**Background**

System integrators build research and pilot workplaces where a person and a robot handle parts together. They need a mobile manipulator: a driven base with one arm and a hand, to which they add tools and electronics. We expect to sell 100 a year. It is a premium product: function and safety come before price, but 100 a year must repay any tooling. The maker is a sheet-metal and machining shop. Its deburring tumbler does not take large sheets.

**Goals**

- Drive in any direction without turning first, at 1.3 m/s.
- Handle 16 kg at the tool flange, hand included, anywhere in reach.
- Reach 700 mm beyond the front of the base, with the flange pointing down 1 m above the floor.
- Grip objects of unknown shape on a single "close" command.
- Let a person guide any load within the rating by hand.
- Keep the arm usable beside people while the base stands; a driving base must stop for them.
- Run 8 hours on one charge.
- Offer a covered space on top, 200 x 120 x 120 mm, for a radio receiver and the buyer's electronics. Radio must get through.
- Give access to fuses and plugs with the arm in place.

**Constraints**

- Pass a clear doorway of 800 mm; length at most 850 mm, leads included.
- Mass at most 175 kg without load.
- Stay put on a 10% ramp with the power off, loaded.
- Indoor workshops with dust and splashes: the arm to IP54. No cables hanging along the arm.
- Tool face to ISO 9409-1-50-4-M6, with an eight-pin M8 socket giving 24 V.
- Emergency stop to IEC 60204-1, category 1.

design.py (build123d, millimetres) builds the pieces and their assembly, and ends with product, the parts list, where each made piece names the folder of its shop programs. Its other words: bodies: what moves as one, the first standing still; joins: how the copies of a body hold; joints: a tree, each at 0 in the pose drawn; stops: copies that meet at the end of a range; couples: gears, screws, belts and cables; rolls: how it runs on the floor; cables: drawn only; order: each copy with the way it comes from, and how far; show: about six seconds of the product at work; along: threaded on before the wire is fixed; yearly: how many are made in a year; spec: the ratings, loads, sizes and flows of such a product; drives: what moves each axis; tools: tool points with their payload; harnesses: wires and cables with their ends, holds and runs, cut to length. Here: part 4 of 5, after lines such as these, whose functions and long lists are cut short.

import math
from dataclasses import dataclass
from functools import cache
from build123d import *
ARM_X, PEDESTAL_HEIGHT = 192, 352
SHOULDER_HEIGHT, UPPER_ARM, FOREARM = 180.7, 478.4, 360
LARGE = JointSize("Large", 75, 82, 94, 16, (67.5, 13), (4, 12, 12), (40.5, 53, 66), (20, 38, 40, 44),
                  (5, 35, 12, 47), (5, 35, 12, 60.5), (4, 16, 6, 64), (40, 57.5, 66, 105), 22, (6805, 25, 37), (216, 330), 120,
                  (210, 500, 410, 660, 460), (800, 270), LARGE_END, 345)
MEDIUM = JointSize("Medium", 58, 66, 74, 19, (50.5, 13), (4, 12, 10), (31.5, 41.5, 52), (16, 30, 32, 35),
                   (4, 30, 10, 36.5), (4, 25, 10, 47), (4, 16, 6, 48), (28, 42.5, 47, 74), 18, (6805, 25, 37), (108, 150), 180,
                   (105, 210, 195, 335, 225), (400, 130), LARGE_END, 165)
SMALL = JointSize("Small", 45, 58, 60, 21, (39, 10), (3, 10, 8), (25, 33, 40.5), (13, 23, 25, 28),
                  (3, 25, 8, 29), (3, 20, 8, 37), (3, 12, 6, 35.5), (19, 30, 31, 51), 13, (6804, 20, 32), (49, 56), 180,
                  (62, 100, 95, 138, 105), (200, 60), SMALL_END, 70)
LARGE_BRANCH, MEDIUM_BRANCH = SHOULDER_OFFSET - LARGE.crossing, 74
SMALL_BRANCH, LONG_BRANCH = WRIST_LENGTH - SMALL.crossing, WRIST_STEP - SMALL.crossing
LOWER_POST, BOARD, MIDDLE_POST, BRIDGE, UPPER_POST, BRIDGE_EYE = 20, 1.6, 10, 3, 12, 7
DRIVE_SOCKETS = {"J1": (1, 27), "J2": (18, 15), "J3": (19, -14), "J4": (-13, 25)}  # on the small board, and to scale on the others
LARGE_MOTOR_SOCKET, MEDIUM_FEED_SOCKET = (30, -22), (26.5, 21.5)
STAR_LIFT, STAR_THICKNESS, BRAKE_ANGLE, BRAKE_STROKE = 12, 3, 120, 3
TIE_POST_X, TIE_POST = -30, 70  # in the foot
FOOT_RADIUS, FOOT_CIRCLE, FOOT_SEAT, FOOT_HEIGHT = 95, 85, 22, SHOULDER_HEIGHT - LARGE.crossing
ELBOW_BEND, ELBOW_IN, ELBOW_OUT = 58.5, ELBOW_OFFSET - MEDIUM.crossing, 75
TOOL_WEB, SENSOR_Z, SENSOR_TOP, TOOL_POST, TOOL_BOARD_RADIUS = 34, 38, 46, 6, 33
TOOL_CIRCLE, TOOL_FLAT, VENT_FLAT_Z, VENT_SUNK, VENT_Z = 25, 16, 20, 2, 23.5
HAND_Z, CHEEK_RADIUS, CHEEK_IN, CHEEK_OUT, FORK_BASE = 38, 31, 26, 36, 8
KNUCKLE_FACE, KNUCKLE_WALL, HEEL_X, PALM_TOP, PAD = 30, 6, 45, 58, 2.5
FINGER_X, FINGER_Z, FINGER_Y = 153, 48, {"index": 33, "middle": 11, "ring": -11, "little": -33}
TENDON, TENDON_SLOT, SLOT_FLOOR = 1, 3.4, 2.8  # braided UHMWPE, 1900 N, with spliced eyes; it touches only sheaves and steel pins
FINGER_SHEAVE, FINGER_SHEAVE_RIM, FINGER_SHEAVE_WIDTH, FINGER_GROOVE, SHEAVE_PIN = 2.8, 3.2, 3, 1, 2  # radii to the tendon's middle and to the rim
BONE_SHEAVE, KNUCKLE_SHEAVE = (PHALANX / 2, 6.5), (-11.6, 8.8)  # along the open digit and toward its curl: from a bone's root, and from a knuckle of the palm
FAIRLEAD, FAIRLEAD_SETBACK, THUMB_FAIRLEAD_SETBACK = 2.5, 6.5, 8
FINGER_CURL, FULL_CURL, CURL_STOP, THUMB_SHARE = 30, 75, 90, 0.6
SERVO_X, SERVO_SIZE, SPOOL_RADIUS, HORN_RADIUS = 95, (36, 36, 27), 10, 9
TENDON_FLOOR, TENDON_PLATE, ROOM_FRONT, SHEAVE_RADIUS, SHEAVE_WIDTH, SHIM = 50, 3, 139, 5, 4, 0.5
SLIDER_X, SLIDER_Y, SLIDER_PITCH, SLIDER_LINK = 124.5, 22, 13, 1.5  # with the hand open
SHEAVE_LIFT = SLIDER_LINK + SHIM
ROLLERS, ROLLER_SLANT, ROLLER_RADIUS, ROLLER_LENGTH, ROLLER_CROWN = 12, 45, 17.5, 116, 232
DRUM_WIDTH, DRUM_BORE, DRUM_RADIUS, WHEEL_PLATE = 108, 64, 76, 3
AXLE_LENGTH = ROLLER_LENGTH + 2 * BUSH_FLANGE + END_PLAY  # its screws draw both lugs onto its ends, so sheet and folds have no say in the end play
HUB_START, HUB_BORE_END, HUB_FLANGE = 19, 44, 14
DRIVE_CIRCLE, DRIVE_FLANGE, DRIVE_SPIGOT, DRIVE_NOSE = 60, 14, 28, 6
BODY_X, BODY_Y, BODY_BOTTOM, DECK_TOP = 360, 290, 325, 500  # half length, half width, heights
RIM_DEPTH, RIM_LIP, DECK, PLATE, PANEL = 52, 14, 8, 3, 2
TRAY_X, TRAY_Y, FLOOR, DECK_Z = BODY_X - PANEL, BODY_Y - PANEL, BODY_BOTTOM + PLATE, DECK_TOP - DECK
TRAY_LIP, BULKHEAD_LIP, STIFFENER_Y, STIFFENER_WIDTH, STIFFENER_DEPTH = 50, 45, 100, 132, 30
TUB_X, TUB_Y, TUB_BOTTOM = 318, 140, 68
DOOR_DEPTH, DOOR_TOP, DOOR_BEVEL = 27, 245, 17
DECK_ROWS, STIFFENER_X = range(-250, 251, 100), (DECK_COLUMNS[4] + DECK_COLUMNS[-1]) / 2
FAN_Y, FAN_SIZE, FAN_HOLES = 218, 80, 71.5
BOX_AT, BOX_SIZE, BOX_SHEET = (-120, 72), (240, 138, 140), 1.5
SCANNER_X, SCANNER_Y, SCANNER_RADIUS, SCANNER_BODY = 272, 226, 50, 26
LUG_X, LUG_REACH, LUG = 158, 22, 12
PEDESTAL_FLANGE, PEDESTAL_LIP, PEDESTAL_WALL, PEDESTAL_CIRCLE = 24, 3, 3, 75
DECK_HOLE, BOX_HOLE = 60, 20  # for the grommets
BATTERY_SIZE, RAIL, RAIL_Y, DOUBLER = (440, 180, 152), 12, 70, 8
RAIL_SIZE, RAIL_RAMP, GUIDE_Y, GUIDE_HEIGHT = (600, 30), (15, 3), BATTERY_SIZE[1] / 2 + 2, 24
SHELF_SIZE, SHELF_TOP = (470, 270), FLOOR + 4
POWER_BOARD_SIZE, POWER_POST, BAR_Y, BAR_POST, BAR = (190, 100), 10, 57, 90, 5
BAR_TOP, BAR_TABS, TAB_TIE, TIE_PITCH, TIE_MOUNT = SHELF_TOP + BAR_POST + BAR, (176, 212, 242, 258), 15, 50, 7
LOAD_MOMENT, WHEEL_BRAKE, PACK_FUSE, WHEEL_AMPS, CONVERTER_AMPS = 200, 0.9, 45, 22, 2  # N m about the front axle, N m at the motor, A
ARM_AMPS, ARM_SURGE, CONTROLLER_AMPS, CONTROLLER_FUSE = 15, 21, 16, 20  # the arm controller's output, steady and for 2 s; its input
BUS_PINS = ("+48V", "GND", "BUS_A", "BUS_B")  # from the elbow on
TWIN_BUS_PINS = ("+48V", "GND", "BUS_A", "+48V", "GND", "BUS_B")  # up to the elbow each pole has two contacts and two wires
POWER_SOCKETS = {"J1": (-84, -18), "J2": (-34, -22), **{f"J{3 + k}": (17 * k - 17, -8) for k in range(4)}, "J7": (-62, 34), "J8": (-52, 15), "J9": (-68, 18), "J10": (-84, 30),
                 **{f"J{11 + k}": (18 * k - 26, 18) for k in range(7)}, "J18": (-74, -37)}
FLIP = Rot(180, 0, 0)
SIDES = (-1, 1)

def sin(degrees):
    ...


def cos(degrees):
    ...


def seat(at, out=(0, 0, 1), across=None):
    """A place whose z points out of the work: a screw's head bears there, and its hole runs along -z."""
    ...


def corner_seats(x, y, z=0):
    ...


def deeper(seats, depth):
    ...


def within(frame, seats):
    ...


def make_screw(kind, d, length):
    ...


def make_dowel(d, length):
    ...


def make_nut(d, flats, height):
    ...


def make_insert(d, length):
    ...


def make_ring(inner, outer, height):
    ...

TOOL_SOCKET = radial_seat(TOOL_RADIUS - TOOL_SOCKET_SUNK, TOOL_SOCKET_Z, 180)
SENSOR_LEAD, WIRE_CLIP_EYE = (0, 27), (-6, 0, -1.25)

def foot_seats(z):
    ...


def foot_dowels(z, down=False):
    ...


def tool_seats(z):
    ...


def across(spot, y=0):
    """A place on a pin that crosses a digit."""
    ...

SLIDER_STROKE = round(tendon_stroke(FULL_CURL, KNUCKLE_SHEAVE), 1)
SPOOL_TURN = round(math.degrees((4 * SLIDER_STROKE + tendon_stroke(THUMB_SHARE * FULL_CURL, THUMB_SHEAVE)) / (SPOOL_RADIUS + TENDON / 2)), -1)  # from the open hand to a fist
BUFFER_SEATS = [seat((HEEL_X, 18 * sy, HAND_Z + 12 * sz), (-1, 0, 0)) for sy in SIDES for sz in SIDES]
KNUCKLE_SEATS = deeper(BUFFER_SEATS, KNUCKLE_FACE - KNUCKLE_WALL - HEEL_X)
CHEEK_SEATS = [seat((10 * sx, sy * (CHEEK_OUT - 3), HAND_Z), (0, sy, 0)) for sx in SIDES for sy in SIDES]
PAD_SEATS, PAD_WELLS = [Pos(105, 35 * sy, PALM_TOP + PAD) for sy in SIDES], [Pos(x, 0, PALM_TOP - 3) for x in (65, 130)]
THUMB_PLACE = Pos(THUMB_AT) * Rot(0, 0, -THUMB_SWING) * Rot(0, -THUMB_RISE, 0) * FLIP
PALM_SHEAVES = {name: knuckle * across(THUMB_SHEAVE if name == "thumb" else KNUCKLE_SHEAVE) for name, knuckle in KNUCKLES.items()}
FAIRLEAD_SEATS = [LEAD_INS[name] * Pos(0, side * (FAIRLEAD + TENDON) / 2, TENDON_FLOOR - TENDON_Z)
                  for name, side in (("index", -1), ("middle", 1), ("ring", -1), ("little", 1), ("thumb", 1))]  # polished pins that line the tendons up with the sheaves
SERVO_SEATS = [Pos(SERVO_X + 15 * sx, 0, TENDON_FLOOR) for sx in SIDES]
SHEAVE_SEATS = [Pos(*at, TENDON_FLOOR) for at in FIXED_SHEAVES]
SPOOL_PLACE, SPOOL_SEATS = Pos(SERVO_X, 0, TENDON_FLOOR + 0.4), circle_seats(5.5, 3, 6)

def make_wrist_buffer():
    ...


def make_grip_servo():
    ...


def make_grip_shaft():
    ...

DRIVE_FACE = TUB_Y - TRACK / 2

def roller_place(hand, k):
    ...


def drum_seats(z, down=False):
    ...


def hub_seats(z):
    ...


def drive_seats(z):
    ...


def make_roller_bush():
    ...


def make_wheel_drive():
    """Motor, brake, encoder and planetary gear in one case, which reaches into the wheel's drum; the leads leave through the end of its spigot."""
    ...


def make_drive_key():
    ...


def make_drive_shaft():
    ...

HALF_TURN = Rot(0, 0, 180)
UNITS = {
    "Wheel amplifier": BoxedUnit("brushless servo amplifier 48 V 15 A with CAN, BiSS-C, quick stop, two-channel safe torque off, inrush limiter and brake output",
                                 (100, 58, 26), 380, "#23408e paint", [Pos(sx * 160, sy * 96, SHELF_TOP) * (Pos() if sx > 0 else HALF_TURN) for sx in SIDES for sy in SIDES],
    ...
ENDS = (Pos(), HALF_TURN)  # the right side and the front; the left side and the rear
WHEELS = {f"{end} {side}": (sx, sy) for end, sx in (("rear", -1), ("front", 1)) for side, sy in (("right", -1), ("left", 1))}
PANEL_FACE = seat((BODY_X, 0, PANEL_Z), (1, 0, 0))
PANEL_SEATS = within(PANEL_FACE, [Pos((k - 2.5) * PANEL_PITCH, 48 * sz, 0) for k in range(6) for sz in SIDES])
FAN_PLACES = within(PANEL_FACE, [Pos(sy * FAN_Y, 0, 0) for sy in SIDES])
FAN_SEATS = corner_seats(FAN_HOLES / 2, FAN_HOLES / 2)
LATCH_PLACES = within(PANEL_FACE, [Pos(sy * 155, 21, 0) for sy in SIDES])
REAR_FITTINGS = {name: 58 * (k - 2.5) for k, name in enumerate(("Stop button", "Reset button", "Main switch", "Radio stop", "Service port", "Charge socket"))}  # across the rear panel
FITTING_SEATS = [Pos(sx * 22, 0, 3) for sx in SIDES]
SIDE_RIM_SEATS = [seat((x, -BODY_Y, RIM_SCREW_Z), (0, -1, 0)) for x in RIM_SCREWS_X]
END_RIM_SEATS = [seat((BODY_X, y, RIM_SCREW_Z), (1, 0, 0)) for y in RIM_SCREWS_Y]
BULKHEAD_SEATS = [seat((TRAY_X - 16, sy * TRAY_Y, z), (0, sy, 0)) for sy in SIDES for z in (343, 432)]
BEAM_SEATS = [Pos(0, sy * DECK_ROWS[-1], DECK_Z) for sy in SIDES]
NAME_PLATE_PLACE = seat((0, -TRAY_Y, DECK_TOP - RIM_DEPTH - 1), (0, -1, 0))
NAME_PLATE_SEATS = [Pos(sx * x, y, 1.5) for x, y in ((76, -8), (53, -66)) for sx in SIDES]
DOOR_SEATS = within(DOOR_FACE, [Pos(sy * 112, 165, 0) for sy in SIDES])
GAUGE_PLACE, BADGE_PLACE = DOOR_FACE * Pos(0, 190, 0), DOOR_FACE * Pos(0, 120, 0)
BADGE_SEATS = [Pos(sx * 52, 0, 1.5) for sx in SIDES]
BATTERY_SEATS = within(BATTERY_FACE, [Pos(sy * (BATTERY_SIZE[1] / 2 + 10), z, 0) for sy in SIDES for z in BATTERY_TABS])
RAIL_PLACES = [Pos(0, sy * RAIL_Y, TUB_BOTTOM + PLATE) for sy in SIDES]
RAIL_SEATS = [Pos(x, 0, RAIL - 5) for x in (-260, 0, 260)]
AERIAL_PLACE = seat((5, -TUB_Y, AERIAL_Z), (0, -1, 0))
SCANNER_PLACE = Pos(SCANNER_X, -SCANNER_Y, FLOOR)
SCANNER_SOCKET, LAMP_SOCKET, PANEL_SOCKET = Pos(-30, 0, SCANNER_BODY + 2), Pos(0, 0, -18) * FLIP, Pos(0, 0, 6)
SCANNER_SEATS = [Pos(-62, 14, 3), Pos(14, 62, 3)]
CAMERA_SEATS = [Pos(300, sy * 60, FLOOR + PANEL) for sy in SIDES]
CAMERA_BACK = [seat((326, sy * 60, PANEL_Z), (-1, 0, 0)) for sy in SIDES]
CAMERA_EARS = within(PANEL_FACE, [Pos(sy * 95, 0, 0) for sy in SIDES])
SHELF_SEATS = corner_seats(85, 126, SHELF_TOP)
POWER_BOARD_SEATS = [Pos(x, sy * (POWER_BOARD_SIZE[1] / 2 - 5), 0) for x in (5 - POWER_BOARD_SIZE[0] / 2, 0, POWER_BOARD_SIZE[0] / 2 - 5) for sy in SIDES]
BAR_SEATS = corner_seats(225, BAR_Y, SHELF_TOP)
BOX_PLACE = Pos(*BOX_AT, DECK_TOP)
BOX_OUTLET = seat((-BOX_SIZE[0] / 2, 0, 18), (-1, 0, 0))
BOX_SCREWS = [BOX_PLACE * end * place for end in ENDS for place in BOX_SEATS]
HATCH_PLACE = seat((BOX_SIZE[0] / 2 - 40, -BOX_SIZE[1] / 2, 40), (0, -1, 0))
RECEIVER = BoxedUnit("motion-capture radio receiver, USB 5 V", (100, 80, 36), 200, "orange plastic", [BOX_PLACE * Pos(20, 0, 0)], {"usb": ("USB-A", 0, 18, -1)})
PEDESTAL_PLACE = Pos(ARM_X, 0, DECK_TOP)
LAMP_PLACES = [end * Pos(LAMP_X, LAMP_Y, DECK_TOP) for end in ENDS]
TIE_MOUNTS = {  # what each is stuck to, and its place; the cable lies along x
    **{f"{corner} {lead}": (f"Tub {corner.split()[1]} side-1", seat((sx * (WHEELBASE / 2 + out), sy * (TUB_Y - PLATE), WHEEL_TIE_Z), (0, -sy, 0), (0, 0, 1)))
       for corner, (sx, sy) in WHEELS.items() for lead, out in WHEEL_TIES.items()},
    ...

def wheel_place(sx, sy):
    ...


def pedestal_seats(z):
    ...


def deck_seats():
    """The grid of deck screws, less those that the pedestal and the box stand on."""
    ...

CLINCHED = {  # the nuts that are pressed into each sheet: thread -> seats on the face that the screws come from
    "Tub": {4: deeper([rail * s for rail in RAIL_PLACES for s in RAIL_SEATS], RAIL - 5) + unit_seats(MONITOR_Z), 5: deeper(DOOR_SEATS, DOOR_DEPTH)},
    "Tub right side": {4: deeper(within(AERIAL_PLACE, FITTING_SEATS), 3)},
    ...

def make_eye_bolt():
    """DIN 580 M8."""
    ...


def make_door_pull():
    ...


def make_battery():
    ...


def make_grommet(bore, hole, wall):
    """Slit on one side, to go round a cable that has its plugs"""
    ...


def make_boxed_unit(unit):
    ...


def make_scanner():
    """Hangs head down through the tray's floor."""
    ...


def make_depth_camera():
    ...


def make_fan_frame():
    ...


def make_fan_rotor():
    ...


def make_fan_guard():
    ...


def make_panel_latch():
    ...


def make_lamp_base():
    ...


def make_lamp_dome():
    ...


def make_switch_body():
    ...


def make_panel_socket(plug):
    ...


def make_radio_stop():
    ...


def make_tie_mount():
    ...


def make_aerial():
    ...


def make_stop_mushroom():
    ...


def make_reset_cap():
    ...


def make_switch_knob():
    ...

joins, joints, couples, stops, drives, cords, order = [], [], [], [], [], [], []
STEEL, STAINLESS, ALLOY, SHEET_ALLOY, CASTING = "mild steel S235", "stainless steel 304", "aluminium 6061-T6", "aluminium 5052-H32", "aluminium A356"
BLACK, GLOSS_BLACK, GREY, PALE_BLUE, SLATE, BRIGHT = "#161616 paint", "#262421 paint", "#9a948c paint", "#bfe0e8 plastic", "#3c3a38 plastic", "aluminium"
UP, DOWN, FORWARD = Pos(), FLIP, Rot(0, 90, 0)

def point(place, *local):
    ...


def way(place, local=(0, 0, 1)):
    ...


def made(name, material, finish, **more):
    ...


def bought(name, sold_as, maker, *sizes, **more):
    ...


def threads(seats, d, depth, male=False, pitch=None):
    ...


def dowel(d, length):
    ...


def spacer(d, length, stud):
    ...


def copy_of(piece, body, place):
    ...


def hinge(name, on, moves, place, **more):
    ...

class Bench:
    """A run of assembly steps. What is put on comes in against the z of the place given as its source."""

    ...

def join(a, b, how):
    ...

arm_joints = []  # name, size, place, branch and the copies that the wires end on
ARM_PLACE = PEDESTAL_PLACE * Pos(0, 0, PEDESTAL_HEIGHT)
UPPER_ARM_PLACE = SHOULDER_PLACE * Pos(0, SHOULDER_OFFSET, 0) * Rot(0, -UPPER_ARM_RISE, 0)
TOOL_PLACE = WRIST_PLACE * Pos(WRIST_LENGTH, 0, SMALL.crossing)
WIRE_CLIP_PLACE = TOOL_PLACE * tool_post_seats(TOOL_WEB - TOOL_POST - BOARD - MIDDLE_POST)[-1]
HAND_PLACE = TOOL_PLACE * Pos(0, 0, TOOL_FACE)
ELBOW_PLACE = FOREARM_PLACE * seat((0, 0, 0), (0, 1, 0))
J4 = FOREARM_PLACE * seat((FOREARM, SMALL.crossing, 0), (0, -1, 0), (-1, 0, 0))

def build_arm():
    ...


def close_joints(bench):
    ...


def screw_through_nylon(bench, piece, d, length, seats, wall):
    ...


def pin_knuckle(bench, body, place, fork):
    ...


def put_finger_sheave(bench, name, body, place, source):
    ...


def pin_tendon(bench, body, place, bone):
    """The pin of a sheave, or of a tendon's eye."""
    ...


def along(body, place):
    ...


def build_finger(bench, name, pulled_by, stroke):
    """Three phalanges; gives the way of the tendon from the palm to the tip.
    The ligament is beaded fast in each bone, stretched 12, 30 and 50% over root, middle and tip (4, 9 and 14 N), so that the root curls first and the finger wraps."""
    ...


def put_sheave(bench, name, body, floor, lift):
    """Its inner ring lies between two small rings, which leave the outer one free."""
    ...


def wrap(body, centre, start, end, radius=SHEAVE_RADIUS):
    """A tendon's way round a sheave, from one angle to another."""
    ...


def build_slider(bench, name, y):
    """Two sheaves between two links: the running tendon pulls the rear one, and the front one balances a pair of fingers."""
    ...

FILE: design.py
def build_hand():
    """One tendon runs from the spool round both sliders and ends in the thumb, so every digit gets the same 114 N, and the free ones go on closing."""
    bench, body, axle = Bench("hand"), "tool", HAND_PLACE * SPOOL_PLACE
    palm = bench.put(made("Palm", "PA12", SLATE), body, HAND_PLACE)
    drive, servo = Bench("tendon drive"), "geared servo actuator 24 V 14 W, 2.4 N m, 60 rpm, with power-off brake and RS-485"
    case, shaft = drive.step([
        copy_of(bought("Grip servo", servo, make_grip_servo, finish="black plastic", grams=78, threads=threads(deeper(SERVO_SEATS, TENDON_PLATE), 3, 6)), body, HAND_PLACE),
        copy_of(bought("Grip shaft", servo, make_grip_shaft, finish="aluminium", grams=8, threads=threads(deeper(SPOOL_SEATS, 6), 3, 6)), "spool", axle)], HAND_PLACE, 40)
    plate = drive.put(made("Tendon plate", STAINLESS, "stainless steel"), body, HAND_PLACE)
    joins.extend([pin, plate, "press"] for pin in drive.put_each(dowel(FAIRLEAD, 10), body, within(HAND_PLACE, deeper(FAIRLEAD_SEATS, TENDON_PLATE)), 10))
    fixed = [put_sheave(drive, f"palm sheave {k}", body, HAND_PLACE * place, SHEAVE_LIFT) for k, place in enumerate(SHEAVE_SEATS, 1)]
    drive.screws("Button", 3, 8, body, within(HAND_PLACE, SERVO_SEATS))
    drive.screws("Button", 3, 10, body, within(HAND_PLACE, deeper(SHEAVE_SEATS, -SHEAVE_LIFT - SHEAVE_WIDTH - SHIM)))
    drive.put(made("Tendon spool", "PA12", SLATE), "spool", axle)
    drive.screws("Countersunk", 3, 10, "spool", within(axle, SPOOL_SEATS))
    bench.mount(drive, HAND_PLACE, 60)
    hinge("grip", body, "spool", axle, range=[SPOOL_TURN * curl / FULL_CURL for curl in (-FINGER_CURL, FULL_CURL - FINGER_CURL)])
    drives.append({"joint": "grip", "by": [case, shaft], "rated": 1.2, "peak": 2.4, "speed": 360, "brake": True})
    for name, place in PALM_SHEAVES.items():
        put_finger_sheave(bench, f"{name} knuckle sheave", body, HAND_PLACE * place, HAND_PLACE)
    rod = bought("Sheave rod", f"ground stainless steel pin {SHEAVE_PIN} h8 x 80", make_dowel, SHEAVE_PIN, 80, finish="stainless steel", material="stainless steel")
    join(bench.put(rod, body, HAND_PLACE * Pos(FINGER_X, 0, FINGER_Z) * across(KNUCKLE_SHEAVE, -40), travel=100), palm, "glue")
    pin_tendon(bench, body, HAND_PLACE * PALM_SHEAVES["thumb"] * FLIP, palm)
    pulled = []
    for name, y, pair in (("outer slider", -SLIDER_Y, ("ring", "little")), ("inner slider", SLIDER_Y, ("index", "middle"))):
        (rear, front), (first, second) = build_slider(bench, name, y), (build_finger(bench, finger, name, SLIDER_STROKE) for finger in pair)
        inward = [[on, at, [-v for v in heading]] for on, at, heading in first[::-1]]
        cords.append({"d": TENDON, "finish": "white plastic", "through": inward + wrap(*front, 90, 270) + second})
        pulled.append(rear)
    join(bench.put(dowel(3, 80), body, HAND_PLACE * seat((FINGER_X, -40, FINGER_Z), (0, 1, 0)), travel=100), palm, "glue")
    bench.put(made("Palm pad", "PA12", SLATE), body, HAND_PLACE)
    bench.screws("Tapping", 2.9, 13, body, within(HAND_PLACE, PAD_SEATS + PAD_WELLS))
    running = (wrap(body, axle * Pos(0, 0, 3), 180, -90, SPOOL_RADIUS + 0.5) + wrap(*fixed[0], 90, 270) + wrap(*pulled[0], 90, -90) + wrap(*fixed[1], 270, 180)
               + wrap(*fixed[2], 180, 90) + wrap(*pulled[1], -90, 90))
    knot = ["spool", point(axle, 0, 0, 3), way(axle * FLIP)]
    cords.append({"d": TENDON, "finish": "white plastic", "through": [knot, *running, *build_finger(bench, "thumb", "grip", SPOOL_TURN)]})
    pin_knuckle(bench, body, HAND_PLACE * THUMB_PLACE, palm)
    insert = bought("Threaded insert", "INSERT M4x8", make_insert, 4, 8, finish="brass")
    for copy in bench.put_each(insert, body, within(HAND_PLACE, BUFFER_SEATS)):
        join(copy, palm, "press")  # knurled, and melted in with a hot tip
    bench.put_each(bought("Wrist buffer", "rubber-metal buffer 15 x 15, M4 male-female", make_wrist_buffer, finish="zinc steel", grams=7,
                          threads=threads([Pos()], 4, 8, male=True) + threads([Pos(0, 0, 15)], 4, 7)), body, within(HAND_PLACE, BUFFER_SEATS))
    knuckle = bench.put(made("Wrist knuckle", "PA12", SLATE), body, HAND_PLACE, HAND_PLACE * BUFFER_SEATS[0], 70)
    screw_through_nylon(bench, knuckle, 4, 12, within(HAND_PLACE, KNUCKLE_SEATS), KNUCKLE_WALL)
    return bench


# ---------------------------------------------------------------- wheels
tyres = {}


def build_roller(name, wheel, place):
    bench = Bench(name)
    core = bench.put(made("Roller core", ALLOY, BRIGHT), name, place)
    tyre = bench.put(made("Roller tyre", "TPU", "#6e5634 rubber"), name, place, travel=ROLLER_LENGTH + 10)
    join(tyre, core, "overmould")
    bush = bought("Roller bush", "flanged steel-backed PTFE bush 8 x 10 x 9.5", make_roller_bush, finish="steel", material="steel", grams=2.5)
    for copy in bench.put_each(bush, name, [place * end * Pos(0, 0, ROLLER_LENGTH / 2) for end in (UP, DOWN)]):
        join(copy, core, "press")
    bench.put(made("Roller axle", "stainless steel 303", "stainless steel"), wheel, place, travel=AXLE_LENGTH + 10)
    hinge(name, wheel, name, place)
    tyres.setdefault(wheel, []).append(tyre)
    return bench


def build_wheel(wheel, place, hand):
    bench, handed, face = Bench(wheel), "right hand" if hand > 0 else "left hand", DRUM_WIDTH / 2 + WHEEL_PLATE
    bench.put(made("Wheel drum", ALLOY, BRIGHT), wheel, place)
    for plate, side in (("Outer plate", UP), ("Inner plate", DOWN)):
        bench.put(made(f"{plate} {handed}", "structural steel S355", "zinc steel"), wheel, place * side)
        bench.screws("Button", 5, 12, wheel, within(place * side, drum_seats(face)))
    for k in range(ROLLERS):
        roller = place * roller_place(hand, k)
        bench.mount(build_roller(f"{wheel} roller {k + 1}", wheel, roller), roller * FORWARD, 60)
        screw = bought("Flanged screw M5x10", "flanged button head screw, 5 x 10", make_screw, "Flanged", 5, 10, finish="zinc steel", material="steel", threads=threads([Pos()], 5, 10, male=True))
        bench.put_each(screw, wheel, [roller * end * Pos(0, 0, AXLE_LENGTH / 2 + WHEEL_PLATE) for end in (UP, DOWN)], 20)
    return bench


def fit_wheels(bench):
    servo = f"brushless servo motor 48 V 500 W with 8:1 planetary gearbox, absolute BiSS-C encoder, second sin/cos encoder and {WHEEL_BRAKE} N m spring brake"
    for corner, (sx, sy) in WHEELS.items():
        wheel, place = f"{corner} wheel", wheel_place(sx, sy)
        case, shaft = bench.step([
            copy_of(bought("Wheel drive", servo, make_wheel_drive, finish="#2c2c2e paint", grams=4400), "base", place),
            copy_of(bought("Drive shaft", servo, make_drive_shaft, finish="steel", grams=270, threads=threads([Pos(0, 0, HUB_BORE_END - 0.5)], 8, 20)), wheel, place)], place, 60)
        bench.screws("Cap", 8, 25, "base", within(place, drive_seats(DRIVE_FACE + DRIVE_FLANGE)))
        bench.put(bought("Drive key", "parallel key DIN 6885 A 8 x 7 x 20", make_drive_key, finish="steel", material="steel"), wheel, place, place * FORWARD, 20)
        bench.put(made("Wheel hub", "aluminium 7075-T6", BRIGHT), wheel, place)
        bench.put(bought("Shaft washer", "shaft end washer 8.4 x 32 x 3", make_ring, 4.2, 16, 3, finish="zinc steel", material="steel"), wheel, place * Pos(0, 0, HUB_BORE_END))
        bench.screws("Button", 8, 20, wheel, [place * Pos(0, 0, HUB_BORE_END + 3)])
        bench.mount(build_wheel(wheel, place, sx * sy), place, 130)
        bench.screws("Button", 6, 16, wheel, within(place, hub_seats(DRUM_WIDTH / 2 + WHEEL_PLATE)))
        hinge(wheel, "base", wheel, seat(place.position, (0, 1, 0)))
        drives.append({"joint": wheel, "by": [case, shaft], "rated": 32, "peak": 64, "speed": 850, "brake": True})


# ---------------------------------------------------------------- base
def weld_chassis(bench):
    """MIG fillets, stitched, but unbroken along the knees of the tub's sides; the weldment is powder-coated as one."""
    tub, rib = bench.put_clinched(made("Tub", STEEL, BLACK), PLATE, Pos()), made("Tub rib", STEEL, BLACK)
    guides = bench.put_each(made("Battery guide", STEEL, BLACK), "base", [Pos(0, sy * (GUIDE_Y + PLATE / 2), 0) for sy in SIDES])
    ribs = [bench.put_clinched(rib, PLATE, Pos()), bench.put(rib, "base", HALF_TURN)]
    sides = []
    for name, sy in zip(("right", "left"), SIDES):
        wall, side = Bench(f"{name} tub side"), made(f"Tub {name} side", STEEL, BLACK)
        sides.append(wall.put_clinched(side, PLATE, Pos()) if side in CLINCHED else wall.put(side, "base", Pos()))
        for doubler in wall.put_each(made("Drive doubler", STEEL, BLACK), "base", [wheel_place(sx, sy) * Pos(0, 0, DRIVE_FACE - PLATE) * FLIP for sx in SIDES]):
            join(doubler, sides[-1], "weld")
        bench.mount(wall, wheel_place(1, sy), 40)
    tray = bench.put_clinched(made("Tray", STEEL, BLACK), PLATE, Pos())
    joins.extend([other, tub, "weld"] for other in (tray, *ribs, *guides))
    joins.extend([side, other, "weld"] for side in sides for other in (tub, tray, *ribs))
    for end in ENDS:
        for sx in SIDES:
            join(bench.put(made("Lifting lug", STEEL, BLACK), "base", end * Pos(sx * LUG_X, -TRAY_Y, BODY_BOTTOM + 2 * PLATE), end * Rot(90, 0, 0)), tray, "weld")


def fit_unit(bench, name, unit, screw_way=None, **more):
    for place in unit.places:
        bench.put(bought(name, unit.sold_as, make_boxed_unit, unit, finish=unit.finish, grams=unit.grams), "base", place, travel=200, **more)
        bench.screws("Button", 4, 6 if place.position.Z == SHELF_TOP else 8, "base", within(place, unit.seats()), **(screw_way or {}))


def build_equipment_plate():
    bench, board = Bench("equipment plate"), Pos(0, 0, SHELF_TOP + POWER_POST)
    bench.put(made("Equipment plate", SHEET_ALLOY, BRIGHT), "base", Pos())
    for name, unit in UNITS.items():
        if unit.places[0].position.Z == SHELF_TOP:
            fit_unit(bench, name, unit)
    bench.put_each(spacer(3, POWER_POST, 6), "base", within(Pos(0, 0, SHELF_TOP), POWER_BOARD_SEATS))
    bench.put(made("Power board", "FR4", "green plastic"), "base", board)
    bench.screws("Button", 3, 8, "base", within(board, deeper(POWER_BOARD_SEATS, -BOARD)))
    bench.put_each(spacer(4, BAR_POST, 6), "base", BAR_SEATS)
    bench.put_each(made("Lacing bar", STEEL, BLACK), "base", [Pos(0, sy * BAR_Y, SHELF_TOP + BAR_POST) for sy in SIDES])
    bench.screws("Button", 4, 10, "base", deeper(BAR_SEATS, -BAR_POST - BAR))
    return bench


def panel_nut(thread):
    return bought(f"Panel nut M{thread}", f"lock nut M{thread} x 1.5", make_nut, thread, thread + 4, 4, finish="nickel", material="brass", threads=threads([Pos(0, 0, 4)], thread, 4, pitch=1.5))


def build_front_panel():
    bench, fan = Bench("front panel"), "fan with brushless motor, 80 x 25, 24 V 2 W"
    bench.put(made("Front panel", STEEL, GLOSS_BLACK), "base", Pos())
    stick_tie_mounts(bench, "Front panel")
    for side, place in zip(("right", "left"), FAN_PLACES):
        behind = place * Pos(0, 0, -PANEL)
        frame, rotor = bench.step([copy_of(bought("Fan frame", fan, make_fan_frame, finish="black plastic", grams=55), "base", behind),
                                   copy_of(bought("Fan rotor", fan, make_fan_rotor, finish="black plastic", grams=25), f"{side} fan", behind)], place * FLIP, 40)
        bench.put(bought("Fan guard", "finger guard for an 80 mm fan", make_fan_guard, finish="#4a4845 plastic", grams=14), "base", place)
        bench.screws("Button", 4, 35, "base", within(place, deeper(FAN_SEATS, -3)))
        bench.put_each(bought("Nut M4", "ISO4032 M4", make_nut, 4, 7, 3.2, finish="zinc steel"), "base", [behind * s * FLIP for s in deeper(FAN_SEATS, 25)])
        hinge(f"{side} fan", "base", f"{side} fan", behind * Pos(0, 0, -12))
        drives.append({"joint": f"{side} fan", "by": [frame, rotor], "rated": 0.004, "peak": 0.008, "speed": 18000})
    bench.put_each(bought("Panel latch", "lift handle 30 x 44 with M16 stem", make_panel_latch, finish="stainless steel", grams=45,
                          threads=threads([Pos()], 16, 12, male=True, pitch=1.5)), "base", LATCH_PLACES)
    bench.put_each(panel_nut(16), "base", [place * FLIP for place in deeper(LATCH_PLACES, PANEL)])
    return bench


def rear_fitting(name):
    return HALF_TURN * PANEL_FACE * Pos(-REAR_FITTINGS[name], 0, 0)


def build_rear_panel():
    bench = Bench("rear panel")
    bench.put_clinched(made("Rear panel", STEEL, GLOSS_BLACK), PANEL, HALF_TURN)
    for name, sold_as, knob, maker, colour, motion in (
            ("Stop button", "latching emergency stop button, two NC contacts 24 V 3 A", "Stop mushroom", make_stop_mushroom, "red", {"type": "slide", "range": [-4, 0]}),
            ("Reset button", "push button, one NO contact 24 V 3 A", "Reset cap", make_reset_cap, "blue", {"type": "slide", "range": [-2, 0]}),
            ("Main switch", "rotary battery isolator switch 48 V 63 A", "Switch knob", make_switch_knob, "red", {"range": [0, 90]})):
        place = rear_fitting(name)
        pair = bench.step([copy_of(bought(name, sold_as, make_switch_body, finish="yellow plastic", grams=60), "base", place),
                           copy_of(bought(knob, sold_as, maker, finish=f"{colour} plastic", grams=12), knob.lower(), place)], place, 60)
        hinge(name.lower(), "base", knob.lower(), place * Pos(0, 0, 10), holds_by=pair, **motion)
    for name, plug, sold_as in (("Charge socket", "XT60", "charging socket 48 V 15 A"), ("Service port", "USB-A", "panel socket USB-A with lead")):
        bench.put(bought(name, sold_as, make_panel_socket, plug, finish="black plastic", grams=25), "base", rear_fitting(name))
    bench.put(bought("Radio stop", "wireless emergency stop receiver 24 V with two safe outputs, sold with its belt transmitter", make_radio_stop, finish="black plastic", grams=45),
              "base", rear_fitting("Radio stop"))
    bench.screws("Button", 4, 8, "base", [rear_fitting(name) * s for name in REAR_FITTINGS for s in FITTING_SEATS])
    return bench


def fit_battery(bench):
    bench.put(bought("Battery", f"LiFePO4 battery 48 V 30 Ah with 60 A BMS, thermistor and {PACK_FUSE} A fuse", make_battery, finish="#2b4a7a paint", grams=15500), "base", Pos(), FORWARD, 2 * TUB_X + 20)
    bench.screws("Button", 5, 8, "base", BATTERY_SEATS)


def fit_battery_door(bench):
    bench.put_each(spacer(5, DOOR_DEPTH - PANEL, 7), "base", deeper(DOOR_SEATS, DOOR_DEPTH))
    group = Bench("battery door")
    door = group.put_clinched(made("Battery door", STEEL, BLACK), PANEL, Pos())
    join(group.put(bought("Door pull", "flush pull 136 x 72, self-adhesive", make_door_pull, finish="#3a2c24 plastic", material="ABS", grams=35), "base", GAUGE_PLACE), door, "glue")
    group.put(made("Door badge", STAINLESS, "stainless steel"), "base", BADGE_PLACE)
    group.screws("Button", 4, 8, "base", within(BADGE_PLACE, BADGE_SEATS))
    bench.mount(group, FORWARD, 80)
    bench.screws("Button", 5, 8, "base", DOOR_SEATS)


tie_mounts = {}


def stick_tie_mounts(bench, onto):
    for name, (wall, place) in TIE_MOUNTS.items():
        if wall.startswith(onto):
            tie_mounts[name] = bench.put(bought("Tie mount", "self-adhesive cable tie mount 19 x 19", make_tie_mount, finish="black plastic", grams=1), "base", place,
                                         path=[way(place, (0, 0, 50)), [0, 0, 300]])
            join(tie_mounts[name], wall, "glue")


def fit_electrics(bench):
    stick_tie_mounts(bench, "Tub")
    down_the_wall = {"path": [[60, 0, 0], [0, 0, 300]]}
    fit_unit(bench, "Speed monitor", UNITS["Speed monitor"], down_the_wall, **down_the_wall)
    bench.put_each(made("Battery rail", "acetal (POM)", "white plastic"), "base", RAIL_PLACES, path=[[0, 0, RAIL + 3], [2 * TUB_X, 0, 0]])
    bench.screws("Button", 4, 12, "base", [rail * s for rail in RAIL_PLACES for s in RAIL_SEATS])
    bench.put(bought("Aerial", "whip aerial 2.4 GHz with coaxial lead", make_aerial, finish="black plastic", grams=35), "base", AERIAL_PLACE)
    bench.screws("Button", 4, 8, "base", within(AERIAL_PLACE, FITTING_SEATS))
    fit_battery(bench)
    for end in ENDS:
        bench.put(bought("Scanner", "safety laser scanner 270 degrees, 24 V 6 W", make_scanner, finish="#1c1c1c plastic", grams=700), "base", end * SCANNER_PLACE,
                  path=[[0, 0, 70], way(end, (-30, 70, 0)), [0, 0, 200]])
        bench.screws("Button", 4, 8, "base", within(end * SCANNER_PLACE, SCANNER_SEATS))
    for name, unit in UNITS.items():
        if unit.places[0].position.Z == FLOOR:
            fit_unit(bench, name, unit, path=[[0, 0, 4], [0, -math.copysign(60, unit.places[0].position.Y), 0], [0, 0, 200]])
    bench.mount(build_equipment_plate(), UP, 200)
    bench.screws("Button", 4, 10, "base", SHELF_SEATS)
    camera = Bench("camera")
    camera.put(made("Camera bracket", STEEL, BLACK), "base", Pos())
    camera.put(bought("Depth camera", "depth camera, USB 5 V 2 W", make_depth_camera, finish="black plastic", grams=300, threads=threads(deeper(CAMERA_BACK + CAMERA_EARS, PANEL), 4, 8)),
               "base", Pos(), FORWARD)
    camera.screws("Button", 4, 8, "base", CAMERA_BACK)
    bench.mount(camera, UP, 200)
    bench.screws("Button", 4, 8, "base", CAMERA_SEATS)
    for end, panel in zip(ENDS, (build_front_panel(), build_rear_panel())):
        bench.put_clinched(made("Bulkhead", STEEL, BLACK), PLATE, end, end * FORWARD, 80)
        bench.screws("Button", 4, 8, "base", within(end, BULKHEAD_SEATS))
        bench.mount(panel, end * FORWARD, 60)
        bench.screws("Button", 4, 8, "base", within(end, PANEL_SEATS))
    bench.screws("Button", 4, 8, "base", CAMERA_EARS)


def build_deck():
    pedestal, paint = Bench("pedestal"), "#45423f paint"
    tube = pedestal.put(made("Pedestal tube", ALLOY, paint), "base", PEDESTAL_PLACE * Pos(0, 0, PEDESTAL_LIP))
    join(pedestal.put(made("Pedestal base", ALLOY, paint), "base", PEDESTAL_PLACE, DOWN), tube, "weld")  # TIG, dressed flush
    head = pedestal.put(made("Pedestal head", ALLOY, paint), "base", ARM_PLACE * FLIP, UP)
    join(head, tube, "weld")
    for pin in pedestal.put_each(dowel(8, 20), "base", within(ARM_PLACE, foot_dowels(-12))):
        join(pin, head, "press")
    box = Bench("deck box")
    hood = box.put(made("Deck box", STEEL, GLOSS_BLACK), "base", BOX_PLACE)
    walls = [box.put_clinched(made(f"Box {name} side", STEEL, GLOSS_BLACK), BOX_SHEET, BOX_PLACE * end, end * Rot(90, 0, 0)) for name, end in zip(("right", "left"), ENDS)]
    joins.extend([wall, hood, "weld"] for wall in walls)
    join(box.put(made("Box hatch", "acrylic", "#262421 plastic"), "base", BOX_PLACE * HATCH_PLACE), walls[0], "glue")
    join(box.put(bought("Grommet", "rubber grommet 20 that grips a 4 mm cable", make_grommet, 3.8, BOX_HOLE, BOX_SHEET, finish="black rubber", material="rubber", grams=2), "base", GROMMET_PLACE), hood, "snap")

    bench, lid = Bench("deck"), Bench("deck lid")
    deck = bench.put(made("Deck", ALLOY, GLOSS_BLACK), "base", Pos())
    join(bench.put(bought("Deck grommet", "rubber grommet 60", make_grommet, 52, DECK_HOLE, DECK, finish="black rubber", material="rubber", grams=11), "base", PEDESTAL_PLACE), deck, "snap")
    bench.mount(pedestal, UP, 40)
    bench.screws("Cap", 8, 25, "base", within(PEDESTAL_PLACE, pedestal_seats(-DECK)))
    lid.put(made("Deck lid", ALLOY, GLOSS_BLACK), "base", Pos())
    fit_unit(lid, "Receiver", RECEIVER)
    lid.mount(box, UP, 60)
    lid.screws("Cap", 3, 12, "base", BOX_SCREWS)
    lamp = "LED dome signal lamp 24 V 2 W, red, amber and green under a white dome"
    for half, place in zip((bench, lid), LAMP_PLACES):
        half.step([copy_of(bought("Lamp base", lamp, make_lamp_base, finish="chrome", grams=45, threads=threads([Pos()], 20, 16, male=True, pitch=1.5)), "base", place),
                   copy_of(bought("Lamp dome", lamp, make_lamp_dome, finish="#f4ece0 plastic", grams=20), "base", place)], place, 40)
        half.put(panel_nut(20), "base", place * Pos(0, 0, -DECK) * FLIP)
    return bench, lid


GROMMET_PLACE = BOX_PLACE * BOX_OUTLET

def close_base(bench):
    bench.put_clinched(made("Cross beam", STEEL, BLACK), PLATE, Pos())
    bench.steps[-1]["turn"] = {"at": [0, 0, DECK_Z], "axis": [0, 0, 1], "angle": 45}  # it is swung in under the lips
    bench.screws("Countersunk", 4, 10, "base", BEAM_SEATS)
    for place in corner_seats(STIFFENER_X, STIFFENER_Y):
        bench.put_clinched(made("Deck stiffener", STEEL, BLACK), PLATE, place)
    for half in build_deck():
        bench.mount(half, UP, 60)
    bench.screws("Button", 5, 16, "base", deck_seats())
    for end in ENDS:
        bench.put(made("Side rim", STEEL, BLACK), "base", end, end * Rot(90, 0, 0))
        bench.put(made("End rim", STEEL, BLACK), "base", end, end * FORWARD)
        bench.screws("Button", 5, 8, "base", within(end, SIDE_RIM_SEATS + END_RIM_SEATS))
        bench.put(made("Name plate", STAINLESS, "stainless steel"), "base", end * NAME_PLATE_PLACE)
        bench.screws("Button", 4, 8, "base", within(end * NAME_PLATE_PLACE, NAME_PLATE_SEATS))
        bench.put_each(bought("Eye bolt", "eye bolt DIN 580 M8", make_eye_bolt, finish="stainless steel", material="steel", threads=threads([Pos()], 8, 13, male=True)),
                       "base", [end * Pos(sx * LUG_X, -TRAY_Y - LUG_REACH, BODY_BOTTOM + 2 * PLATE + LUG) for sx in SIDES])


def build_robot():
    line = Bench()
    weld_chassis(line)
    fit_wheels(line)
    fit_electrics(line)
    fit_battery_door(line)
    close_base(line)
    line.mount(build_arm(), UP, 40)
    for place in within(ARM_PLACE, foot_seats(FOOT_SEAT)):
        line.screws("Cap", 8, 35, "base", [place], path=[[0, 0, 40], way(place, (150, 0, 0))])
    close_joints(line)
    wrist = Bench("wrist fork")
    fork = wrist.put(made("Wrist fork", "PA12", SLATE), "tool", HAND_PLACE)
    join(wrist.put(dowel(6, 12), "tool", HAND_PLACE * Pos(TOOL_CIRCLE, 0, -5)), fork, "glue")
    line.mount(wrist, HAND_PLACE, 60)
    screw_through_nylon(line, fork, 6, 20, within(HAND_PLACE, tool_seats(FORK_BASE)), FORK_BASE)
    line.mount(build_hand(), HAND_PLACE, 80)
    line.screws("Tapping", 3.9, 16, "tool", within(HAND_PLACE, CHEEK_SEATS))


build_robot()


# Rails   BATTERY the battery, through its 45 A fuse, on 10 mm2 and XT90: the main switch, and the charge socket through 15 A, so it charges with the switch off
#         +48V    BATTERY through the main switch, 42 A at most: the contactor 22, the arm controller 16 through 20 A, and each converter 2
#         DRIVE   +48V through the twin contactor and nothing else: four wheel amplifiers, a 10 A fuse each, which limit their own inrush; their limits are set to 22 A in all.
#                 The safety relay reads it back as DRIVE_LIVE
#         AUX_24  24 V converter, 3 A: two fans, and the safety relay with both scanners, speed monitor, radio stop and two lamps
#         AUX_12  12 V converter, 5 A: computer and router; the computer's USB gives 5 V to camera, inertial sensor and receiver
# Wheels  Motor and brake go to the amplifier by one lead, and the absolute encoder by screened pairs of its own. A second encoder goes straight to the speed monitor.
#         CAN runs from the computer through the amplifiers to the safety relay, which gives them RUN and two pulse-tested channels of safe torque off, STO_1 and STO_2
# Arm     48 V and RS-485 go from the controller from board to board through the hollow joints: behind its slow 15 A up to the elbow, on two AWG18 wires and two
#         Mini-Fit contacts a pole, and behind 5 A from there on. Each drive board takes its own motor and brake, and reads both encoder rings;
#         the tool board takes the force sensor, and feeds the hand's servo through the tool socket.
#         The sensor guides loads of up to 7 kg in this hand; over that, guiding and collisions are felt by the motors' currents
# Fields  The safety relay picks the scanners' field by two complementary pairs, from the speed monitor: 250 all round up to 0.15 m/s, 500 all round up to 0.5 m/s,
#         and 1600 ahead or astern up to 1.5 m/s, of which the ramp takes 1125 and the reaction 260
# Stop    A scanner takes RUN off the amplifiers, which ramp down. When the wheels stand, or as soon as one lags behind its ramp or runs too fast, STO cuts the torque and the brakes set.
#         The arm halts only until the wheels stand; then it works on, limited in force, beside a person or bench.
#         The button, or the radio stop on the belt of whoever works at the hand, halts both, and drops the contactor once the wheels stand, or after 2 s (IEC 60204-1, category 1).
#         It starts again only by the reset button, and only if the contactor's mirror contacts have closed and DRIVE_LIVE has fallen.
# Signals The safety relay lights the lamps: green, the wheels are held; amber, it drives, from 2 s before, with the sounder; red, stopped, and flashing for reset
# Tipping The base holds 300 N m about its front axle. From joint angles and motor currents the arm controller keeps the moment of arm, load and any push under LOAD_MOMENT,
#         a factor of 1.5: 16 kg to 750 ahead of the pedestal, 13 kg to 900, 10 kg to full reach, and 16 kg to full reach at the sides and rear.
#         At the limit it drops STABLE: the wheels are held, and the arm can only draw in or sink. Within it the robot tips at 1 m/s2, and may creep at 0.15 m/s with ramps of 0.3.
#         With flange and hand within 450 of the pedestal's axis it gives DRAWN_IN: with 16 kg it then tips at 1.75 m/s2, and may do 1.5 m/s with ramps of 1.
#         If power fails the motors coast, and the brakes' 7.2 N m at each wheel slow it at 1.4 m/s2, drag included; they hold it on a slope of 12%.
harnesses = []
FREE_LENGTHS = {
    "Large motor": [61],
    "Large brake": [85],
    "Medium motor": [79],
    "Medium brake": [55],
    "Small motor": [77],
    "Small brake": [50],
    "Arm feed": [155, 465],
    "Base link": [38, 65, 250],
    "Shoulder link": [65, 54, 255],
    "Upper arm link": [54, 42, 420],
    "Forearm link": [51, 36, 525],
    "Wrist 1 link": [43, 36, 175],
    "Wrist 2 link": [43, 36, 162],
    "Wrist 3 link": [43, 43, 180],
    "Force sensor": [41],
    "Tool socket": [33],
    "Hand lead": [207],
    "Battery": [260, 105, 105, 495],
    "Main switch": [285],
    "Contactor": [180],
    "Wheel": [165, 110],
    "Wheel encoder": [170, 230],
    "Rear speed": [245],
    "Front speed": [255, 112, 112, 112, 145],
    "Monitor link": [265],
    "Left loom": [150, 135, 150, 135, 110, 170, 140, 120, 130, 205, 130, 210, 135, 195, 55, 140, 125],
    "Right loom": [130, 135, 130, 135, 160, 120, 170, 185, 160, 210, 170, 195, 55, 165, 200, 160, 180, 165, 265, 220, 210, 190, 225, 180, 245],
    "Bus from computer": [160],
    "Front bus": [245],
    "Rear bus": [250],
    "Bus to relay": [165],
    "Reset button": [150],
    "Router link": [175],
    "Contactor coils": [205],
    "Stop button": [155],
    "Inertial sensor": [145, 100],
    "Camera": [180, 135],
    "Arm network": [150, 145],
    "Arm stop": [130, 145],
    "Rear scanner": [130, 165],
    "Rear scanner data": [230, 190],
    "Aerial": [160, 475],
    "Receiver lead": [66, 347],
}


class Harness:
    def __init__(self, name, after, like=None):
        self.card = {"name": name, "after": after, "ends": {}, "holds": {}, "runs": [], "wires": [], "cables": []}
        self.ends, self.lengths = self.card["ends"], iter(FREE_LENGTHS.get(like or name, ()))
        harnesses.append(self.card)

    def tie(self, name, copy, at, along):
        self.card["holds"][name] = {"tie": copy, "at": list(at), "along": list(along)}
        return name

    def mounted_tie(self, name, bundle):
        place = TIE_MOUNTS[name][1]
        return self.tie(name, tie_mounts[name], point(place, 0, 0, TIE_MOUNT + bundle / 2), way(place, (1, 0, 0)))

    def run(self, start, *onward, length=0, **more):
        via = [start, length or next(self.lengths, 0), *map(list, onward[:-1]), onward[-1]]
        self.card["runs"].append({"via": via, **more} if more else via)

    def wires(self, a, b, rows):
        """rows: net, pin at a, pin at b, size and colour, amps."""
        self.card["wires"] += [[net, f"{a}.{first}", f"{b}.{second}", size, amps] for net, first, second, size, amps in rows]

    def cable(self, a, b, kind, d, nets=(), amps=0.1):
        cores = [[net, str(k), str(k), colour, amps] for k, (net, colour) in enumerate(zip(nets, ("brown", "blue", "white", "black", "grey", "pink", "green", "yellow")), 1)]
        self.card["cables"].append({"kind": kind, "d": d, "from": a, "to": b, **({"cores": cores} if cores else {"amps": amps})})


def on_board(board, ref, **more):
    return {"board": board, "ref": ref, **more}


def on_piece(copy, by, mouth, **more):
    return {"on": copy, "by": by, "at": point(mouth), "out": way(mouth), "row": way(mouth, (1, 0, 0)), **more}


def on_unit(name, socket, k=0):
    unit = UNITS.get(name, RECEIVER)
    return on_piece(f"{name}-{k + 1}", unit.sockets[socket][0], unit.places[k] * unit.mouth(socket), keyed="marked sleeve and cut length")


def pin_to_pin(nets, sizes, amps):
    return [(net, k, k, size, load) for k, (net, size, load) in enumerate(zip(nets, sizes, amps), 1)]


def joint_bus(gauge, amps, plus="+48V", pins=BUS_PINS):
    """The wires of one pole share its current."""
    share = amps / pins.count("GND")
    cores = {"+48V": (plus, gauge, "red", share), "GND": ("GND", gauge, "black", share), "BUS_A": ("BUS_A", 26, "white", 0.05), "BUS_B": ("BUS_B", 26, "blue", 0.05)}
    return [(net, k, k, f"AWG{size} PTFE flex {colour}", load) for k, (net, size, colour, load) in enumerate(map(cores.get, pins), 1)]


ARM_TRUNK = (18, ARM_AMPS, "+48V", TWIN_BUS_PINS)  # all that lies behind the controller's fuse alone


# ---------------------------------------------------------------- arm
def above_socket(joint, ref, toward=(0, 0), share=0, lift=28):
    j = joint["size"]
    spot = Vector(DRIVE_SOCKETS[ref]) * (j.board_radius / SMALL.board_radius * (1 - share)) + Vector(toward) * share
    return point(joint["frame"], spot.X, spot.Y, j.board_z + lift + 4 * (j is LARGE))


def down_the_tube(joint):
    j = joint["size"]
    return [point(joint["frame"], 0, 0, z) for z in (j.board_z, j.crossing, 2 - j.spigot[1])]


def up_the_branch(joint):
    j = joint["size"]
    x, y = j.branch_eye
    return [point(joint["frame"], x + 8, y, j.shield_top + 12), point(joint["frame"], x + 1.5, y, j.board_z + 2)]


def wire_joint(joint):
    name, j, frame, board = joint["name"].capitalize(), joint["size"], joint["frame"], joint["board"]
    gauge, amps = {LARGE: (16, 12), MEDIUM: (18, 9), SMALL: (22, 4)}[j]  # at rated torque
    motor, lane = Harness(f"{name} motor", joint["posts"][-1], f"{j.name} motor"), max(j.board_flat + 8, j.brake_radius + 10)
    motor.ends.update(stator=on_piece(joint["stator"], "lead", frame * seat((j.lead_radius, 0, j.stator[3]), across=(0, 1, 0))), board=on_board(board, "J3", fitted_in_place=True))
    if j is LARGE:
        onward = [point(frame, lane, -3, j.board_z - 3), point(frame, lane - 2, -14, j.board_z + 6), point(frame, lane - 10, LARGE_MOTOR_SOCKET[1], j.board_z + 6)]
    else:
        onward = [point(frame, lane, -4, j.shield_top + 9), point(frame, lane, -7, j.board_z + 10), above_socket(joint, "J3", (lane, -7), 0.5, 26)]
    motor.run("stator", point(frame, j.lead_radius + 3, 0, j.shield_top + 3), *onward, "board", dressed=True)
    motor.wires("stator", "board", pin_to_pin("WVU", [f"AWG{gauge} silicone {colour}" for colour in ("blue", "yellow", "brown")], [amps] * 3))

    brake, radial = Harness(f"{name} brake", joint["posts"][-1], f"{j.name} brake"), frame * Rot(0, 0, BRAKE_ANGLE)
    brake.ends.update(coil=on_piece(joint["solenoid"], "lead", radial * seat((j.brake_radius + 6, 0, j.shield_top + 4), (1, 0, 0))), board=on_board(board, "J4"))
    edge = j.board_radius - 0.5
    brake.run("coil", point(radial, edge, 0, j.board_z - 6), point(radial, edge, 0, j.board_z + 8), above_socket(joint, "J4", (edge * cos(BRAKE_ANGLE), edge * sin(BRAKE_ANGLE)), 0.5, 16), "board")
    brake.wires("coil", "board", pin_to_pin(("BRAKE_FEED", "BRAKE"), ("AWG28 silicone red", "AWG28 silicone grey"), (0.05, 0.05)))


class ArmLink(Harness):
    """The bus from one board to the next, gripped close to both plugs. Between the grips its thin, fine-stranded PTFE wires lie loose side by side with slack,
    so that they slide on each other and wind up alike both ways. Only a link that crosses no axis is laid up twisted."""

    def at_joint(self, end, joint, ref, **more):
        self.ends[end] = on_board(joint["board"], ref, fitted_in_place=True, keyed="cut length", **more)
        self.card["holds"][f"{end} grip"] = {**joint["grips"][ref], **more}
        self.run(end, above_socket(joint, ref, joint["size"].branch_eye if ref == "J2" else (0, 0), 0.5), f"{end} grip")

    def twist(self, points, *bus, **more):
        self.run("near grip", *points, "far grip", **more)
        self.wires("near", "far", joint_bus(*bus))


def wire_arm():
    for joint in arm_joints:
        wire_joint(joint)
    base, shoulder, elbow, *wrists = arm_joints
    lane = ARM_PLACE * Pos(TIE_POST_X - 6.5, 0, 0)
    coupling = {"by": "Mini-Fit 2x3", "at": point(lane, 0, 0, -25), "row": [1, 0, 0]}

    def link(name, after, near, points, far, *bus, **more):
        harness = ArmLink(name, after)
        harness.at_joint("near", *near)
        harness.at_joint("far", *far)
        harness.twist(points, *bus, **more)

    feed = Harness("Arm feed", "@rear panel")  # eight ways at the controller, so that it does not fit the motor socket of the wheel amplifier beside it
    feed.ends.update(controller=on_unit("Arm controller", "arm"), arm={**coupling, "out": [0, 0, -1], "mates": "Base link.near"})
    feed.run("controller", (272, 135, 418), (258, 85, BAR_TOP + 4), feed.tie("bar", "Lacing bar-2", (BAR_TABS[-1], BAR_Y - TAB_TIE, BAR_TOP + 2.5), (0, 1, 0)), cover="twisted")
    feed.run("bar", (240, 4, 436), (ARM_X, 0, DECK_Z), "arm", cover="twisted")
    feed.wires("controller", "arm", joint_bus(*ARM_TRUNK))

    first = ArmLink("Base link", "@base joint")
    first.ends["near"] = {**coupling, "out": [0, 0, 1], "mates": "Arm feed.arm"}
    first.run("near", first.tie("near grip", f"Spacer M4x{TIE_POST}-1", point(lane, 0, 0, 22), (0, 0, 1)))
    first.at_joint("far", base, "J1")
    first.twist([point(lane, 4, 0, 45), *down_the_tube(base)[::-1]], *ARM_TRUNK)
    link("Shoulder link", "@shoulder joint", (shoulder, "J1"), down_the_tube(shoulder) + up_the_branch(base), (base, "J2"), *ARM_TRUNK)
    tube = [point(UPPER_ARM_PLACE, x, 25, 0) for x in (LARGE_BRANCH + 40, UPPER_ARM - MEDIUM_BRANCH - 40)]
    link("Upper arm link", "@elbow joint", (shoulder, "J2"), up_the_branch(shoulder)[::-1] + tube + up_the_branch(elbow), (elbow, "J2"), *ARM_TRUNK, cover="twisted")
    forearm = [point(ELBOW_PLACE, 16, 0, 16), point(ELBOW_PLACE, 2 * ELBOW_OUT, 0, 0), point(J4, SMALL_BRANCH + 10, 0, SMALL.crossing + 8)]
    link("Forearm link", "@wrist 1 joint", (elbow, "J1"), down_the_tube(elbow) + forearm + up_the_branch(wrists[0]), (wrists[0], "J2"), 20, 3, "WRISTS>+48V")
    for near, far in zip(wrists, wrists[1:]):
        link(f"{near['name'].capitalize()} link", f"@{far['name']} joint", (near, "J1"), down_the_tube(near) + up_the_branch(far), (far, "J2"), 22, 3)
    last = ArmLink("Wrist 3 link", "Wire clip-1")  # a loop in the tool housing gives it the length to twist
    last.at_joint("near", wrists[2], "J1", after="@tool flange")
    last.ends["far"] = on_board("Tool board-1", "J1")
    last.card["holds"]["far grip"] = {"by": "Wire clip-1", "at": point(WIRE_CLIP_PLACE, WIRE_CLIP_EYE), "along": way(TOOL_PLACE, (1, 0, 0))}
    last.run("far", point(TOOL_PLACE, -11, -11, 20), "far grip")
    last.twist(down_the_tube(wrists[2]) + [point(TOOL_PLACE, *at) for at in ((6, 6, 16), (20, 7, 16), (26, -5, 16), (18, -19, 18))], 22, 0.6)

    sensor = Harness("Force sensor", "Tool board-1")
    sensor.ends.update(sensor=on_piece("Force sensor-1", "lead", TOOL_PLACE * Pos(*SENSOR_LEAD, SENSOR_Z) * FLIP), board=on_board("Tool board-1", "J2", fitted_in_place=True, keyed="cut length"))
    sensor.run("sensor", point(TOOL_PLACE, *SENSOR_LEAD, 20), point(TOOL_PLACE, -4, 20, 13), "board")
    fine = [f"AWG28 silicone {colour}" for colour in ("red", "black", "white", "blue")]
    sensor.wires("sensor", "board", pin_to_pin(("+3V3", "GND", "SDA", "SCL"), fine, [0.03] * 4))
    socket, tool_nets = Harness("Tool socket", "Tool board-1"), ("TOOL_24V", "GND", "TOOL_A", "TOOL_B")
    socket.ends.update(socket=on_piece("Tool socket-1", "lead", TOOL_PLACE * TOOL_SOCKET * Pos(0, 0, -6) * FLIP), board=on_board("Tool board-1", "J3", keyed="cut length"))
    socket.run("socket", point(TOOL_PLACE, -29, 0, 18), point(TOOL_PLACE, -20, 0, 13), "board")
    socket.wires("socket", "board", pin_to_pin(tool_nets, fine, (0.6, 0.6, 0.05, 0.05)))

    hand = Harness("Hand lead", "@hand")
    hand.ends.update(servo=on_piece("Grip servo-1", "lead", HAND_PLACE * seat((SERVO_X - SERVO_SIZE[0] / 2, 0, HAND_Z), (-1, 0, 0))),
                     plug=on_piece("Tool socket-1", "M8 8", TOOL_PLACE * TOOL_SOCKET * Pos(0, 0, 9) * Rot(0, 0, 90), exit=way(TOOL_PLACE), fitted_in_place=True))
    hand.run("servo", *(point(HAND_PLACE, x, 0, HAND_Z) for x in (45, 10, -28)), point(HAND_PLACE, -58, 0, HAND_Z - 14), "plug")
    hand.cable("servo", "plug", "4x0.14 robot cable", 4, tool_nets, 0.6)


# ---------------------------------------------------------------- base
class Loom(Harness):
    """A trunk that is tied along a lacing bar, and its branches."""

    def __init__(self, name, side, bundle):
        super().__init__(name, "@rear panel")
        self.y, self.z = side * BAR_Y, BAR_TOP + bundle / 2
        ties = [self.tie(f"tie {x}", f"Lacing bar-{SIDES.index(side) + 1}", (x, self.y, self.z), (1, 0, 0)) for x in range(-200, 201, TIE_PITCH)]
        for a, b in zip(ties, ties[1:]):
            self.run(a, b, length=TIE_PITCH)

    def branch(self, name, end, station, heading, *points, **more):
        """It leaves the tie at x = station toward heading, 1 or -1; the last of its points may be a tie mount."""
        self.ends[name] = end
        x, y = points[0][:2] if points else end["at"][:2] if "at" in end else POWER_SOCKETS[end["ref"]]
        bend = Vector(station + 32 * heading, self.y + math.copysign(14, y - self.y), self.z + 1)
        crown = Vector(x, y, self.z - 14) * 0.85 + bend * 0.15
        mount = [self.mounted_tie(points[-1], 4)] if points and points[-1] in TIE_MOUNTS else []
        self.run(f"tie {station}", tuple(bend), *(points or [point(Pos(crown))]), *([] if mount else [name]), **more)
        if mount:
            self.run(*mount, name)
        return name

    def feed(self, ref, tap, name, end, drop, rows, **more):
        """Wires from a socket of the power board; tap and drop say where they join and leave the trunk."""
        self.wires(self.branch(ref, on_board("Power board-1", ref, keyed="marked sleeve and cut length"), *tap), self.branch(name, end, *drop, **more), rows)


def supply(net, gauge, amps, plus=1):
    return [(net, plus, plus, f"AWG{gauge} silicone red", amps), ("GND", 3 - plus, 3 - plus, f"AWG{gauge} silicone black", amps)]


def converter_wires(volts):
    return pin_to_pin((f"FEED_{volts}", "GND", f"+{volts}V", "GND"), [f"AWG20 silicone {colour}" for colour in ("red", "black", "orange", "black")], (CONVERTER_AMPS, CONVERTER_AMPS, 4, 4))


def signals(first, *nets):
    return [(net, k, k, f"AWG24 silicone {colour}", 0.2) for k, (net, colour) in enumerate(zip(nets, ("brown", "yellow", "green", "violet", "grey")), first)]


LAMP_COLOURS = ("RED", "AMBER", "GREEN")
LAMP_WIRES = [("GND", 1, 1, "AWG24 silicone black", 0.2), *signals(2, *LAMP_COLOURS)]


def behind(name, by, depth, **more):
    return on_piece(f"{name}-1", by, rear_fitting(name) * Pos(0, 0, -depth) * FLIP, **more)


def fan_lead(k):
    return on_piece(f"Fan frame-{k + 1}", "lead", FAN_PLACES[k] * seat((-SIDES[k] * FAN_SIZE / 2, 0, -PANEL - 12), (-SIDES[k], 0, 0)))


def lamp_plug(k):
    return on_piece(f"Lamp base-{k + 1}", "Micro-Fit 2x2", LAMP_PLACES[k] * LAMP_SOCKET)


def scanner_ends(k):
    place = ENDS[k] * SCANNER_PLACE
    return on_piece(f"Scanner-{k + 1}", "lead", place * Pos(-30, 30, SCANNER_BODY)), on_piece(f"Scanner-{k + 1}", "RJ45", place * SCANNER_SOCKET)


def patch(name, first, points, second, *cable):
    harness = Harness(name, "@rear panel")
    harness.ends.update(a=first, b=second)
    harness.run("a", *points, "b")
    harness.cable("a", "b", *cable)


CAN = ("3x0.14 screened cable", 3.6, ("CAN_H", "CAN_L", "GND"))
PAIRS = ("6x0.14 screened twisted pair cable", 4.6)
DRIVE_BUS = (*PAIRS, (*CAN[2], "RUN", "STO_1", "STO_2"))
ENCODER, SPEED = (*PAIRS, ("+5V", "0V", "CLOCK+", "CLOCK-", "DATA+", "DATA-")), (*PAIRS, ("+5V", "0V", "SIN+", "SIN-", "COS+", "COS-"))
FIELDS = ("FIELD_A", "NOT_FIELD_A", "FIELD_B", "NOT_FIELD_B")
LAN, USB = ("Cat6 slim patch cable", 3.8), ("USB cable", 4, (), 0.5)


def control_cable(*nets):
    return *{2: ("2x0.25 cable", 3.8), 4: ("4x0.25 cable", 4.4), 6: ("6x0.14 cable", 4.4), 8: ("8x0.14 cable", 4.9)}[len(nets)], nets, 0.3


def wire_left_loom():
    loom, amplifier = Loom("Left loom", 1, 7), "Wheel amplifier"
    loom.feed("J4", (-50, 1), "rear amplifier", on_unit(amplifier, "power", 1), (-50, -1), supply("REAR_LEFT", 16, 6, plus=2))
    loom.feed("J6", (50, -1), "front amplifier", on_unit(amplifier, "power", 3), (50, 1), supply("FRONT_LEFT", 16, 6, plus=2))
    loom.feed("J7", (-100, 1), "arm controller", on_unit("Arm controller", "power"), (-150, -1, (-205, 125, 418), (-190, 155, 400)), supply("ARM", 14, CONTROLLER_AMPS, plus=2))
    loom.feed("J8", (-50, -1), "converter", on_unit("Converter 24 V", "power"), (-50, 1), converter_wires(24))
    loom.feed("J10", (-150, 1), "charge socket", behind("Charge socket", "solder", 24, pitch=7), (-200, -1, (-250, 120, 432), (-300, 140, 392)), supply("CHARGE", 14, 10, plus=2))
    loom.feed("J13", (50, -1), "lamp", lamp_plug(0), (200, 1, (250, 120, 445), (285, 180, 440)), LAMP_WIRES, cover="sleeve")
    loom.feed("J15", (100, -1), "fan", fan_lead(1), (200, 1, (335, 98, 402), "fan lead 1"), supply("AUX_24", 22, 0.1))
    loom.cable(loom.branch("front bus", on_unit(amplifier, "can out", 3), 100, 1), loom.branch("rear bus", on_unit(amplifier, "can in", 1), -100, -1), *DRIVE_BUS)
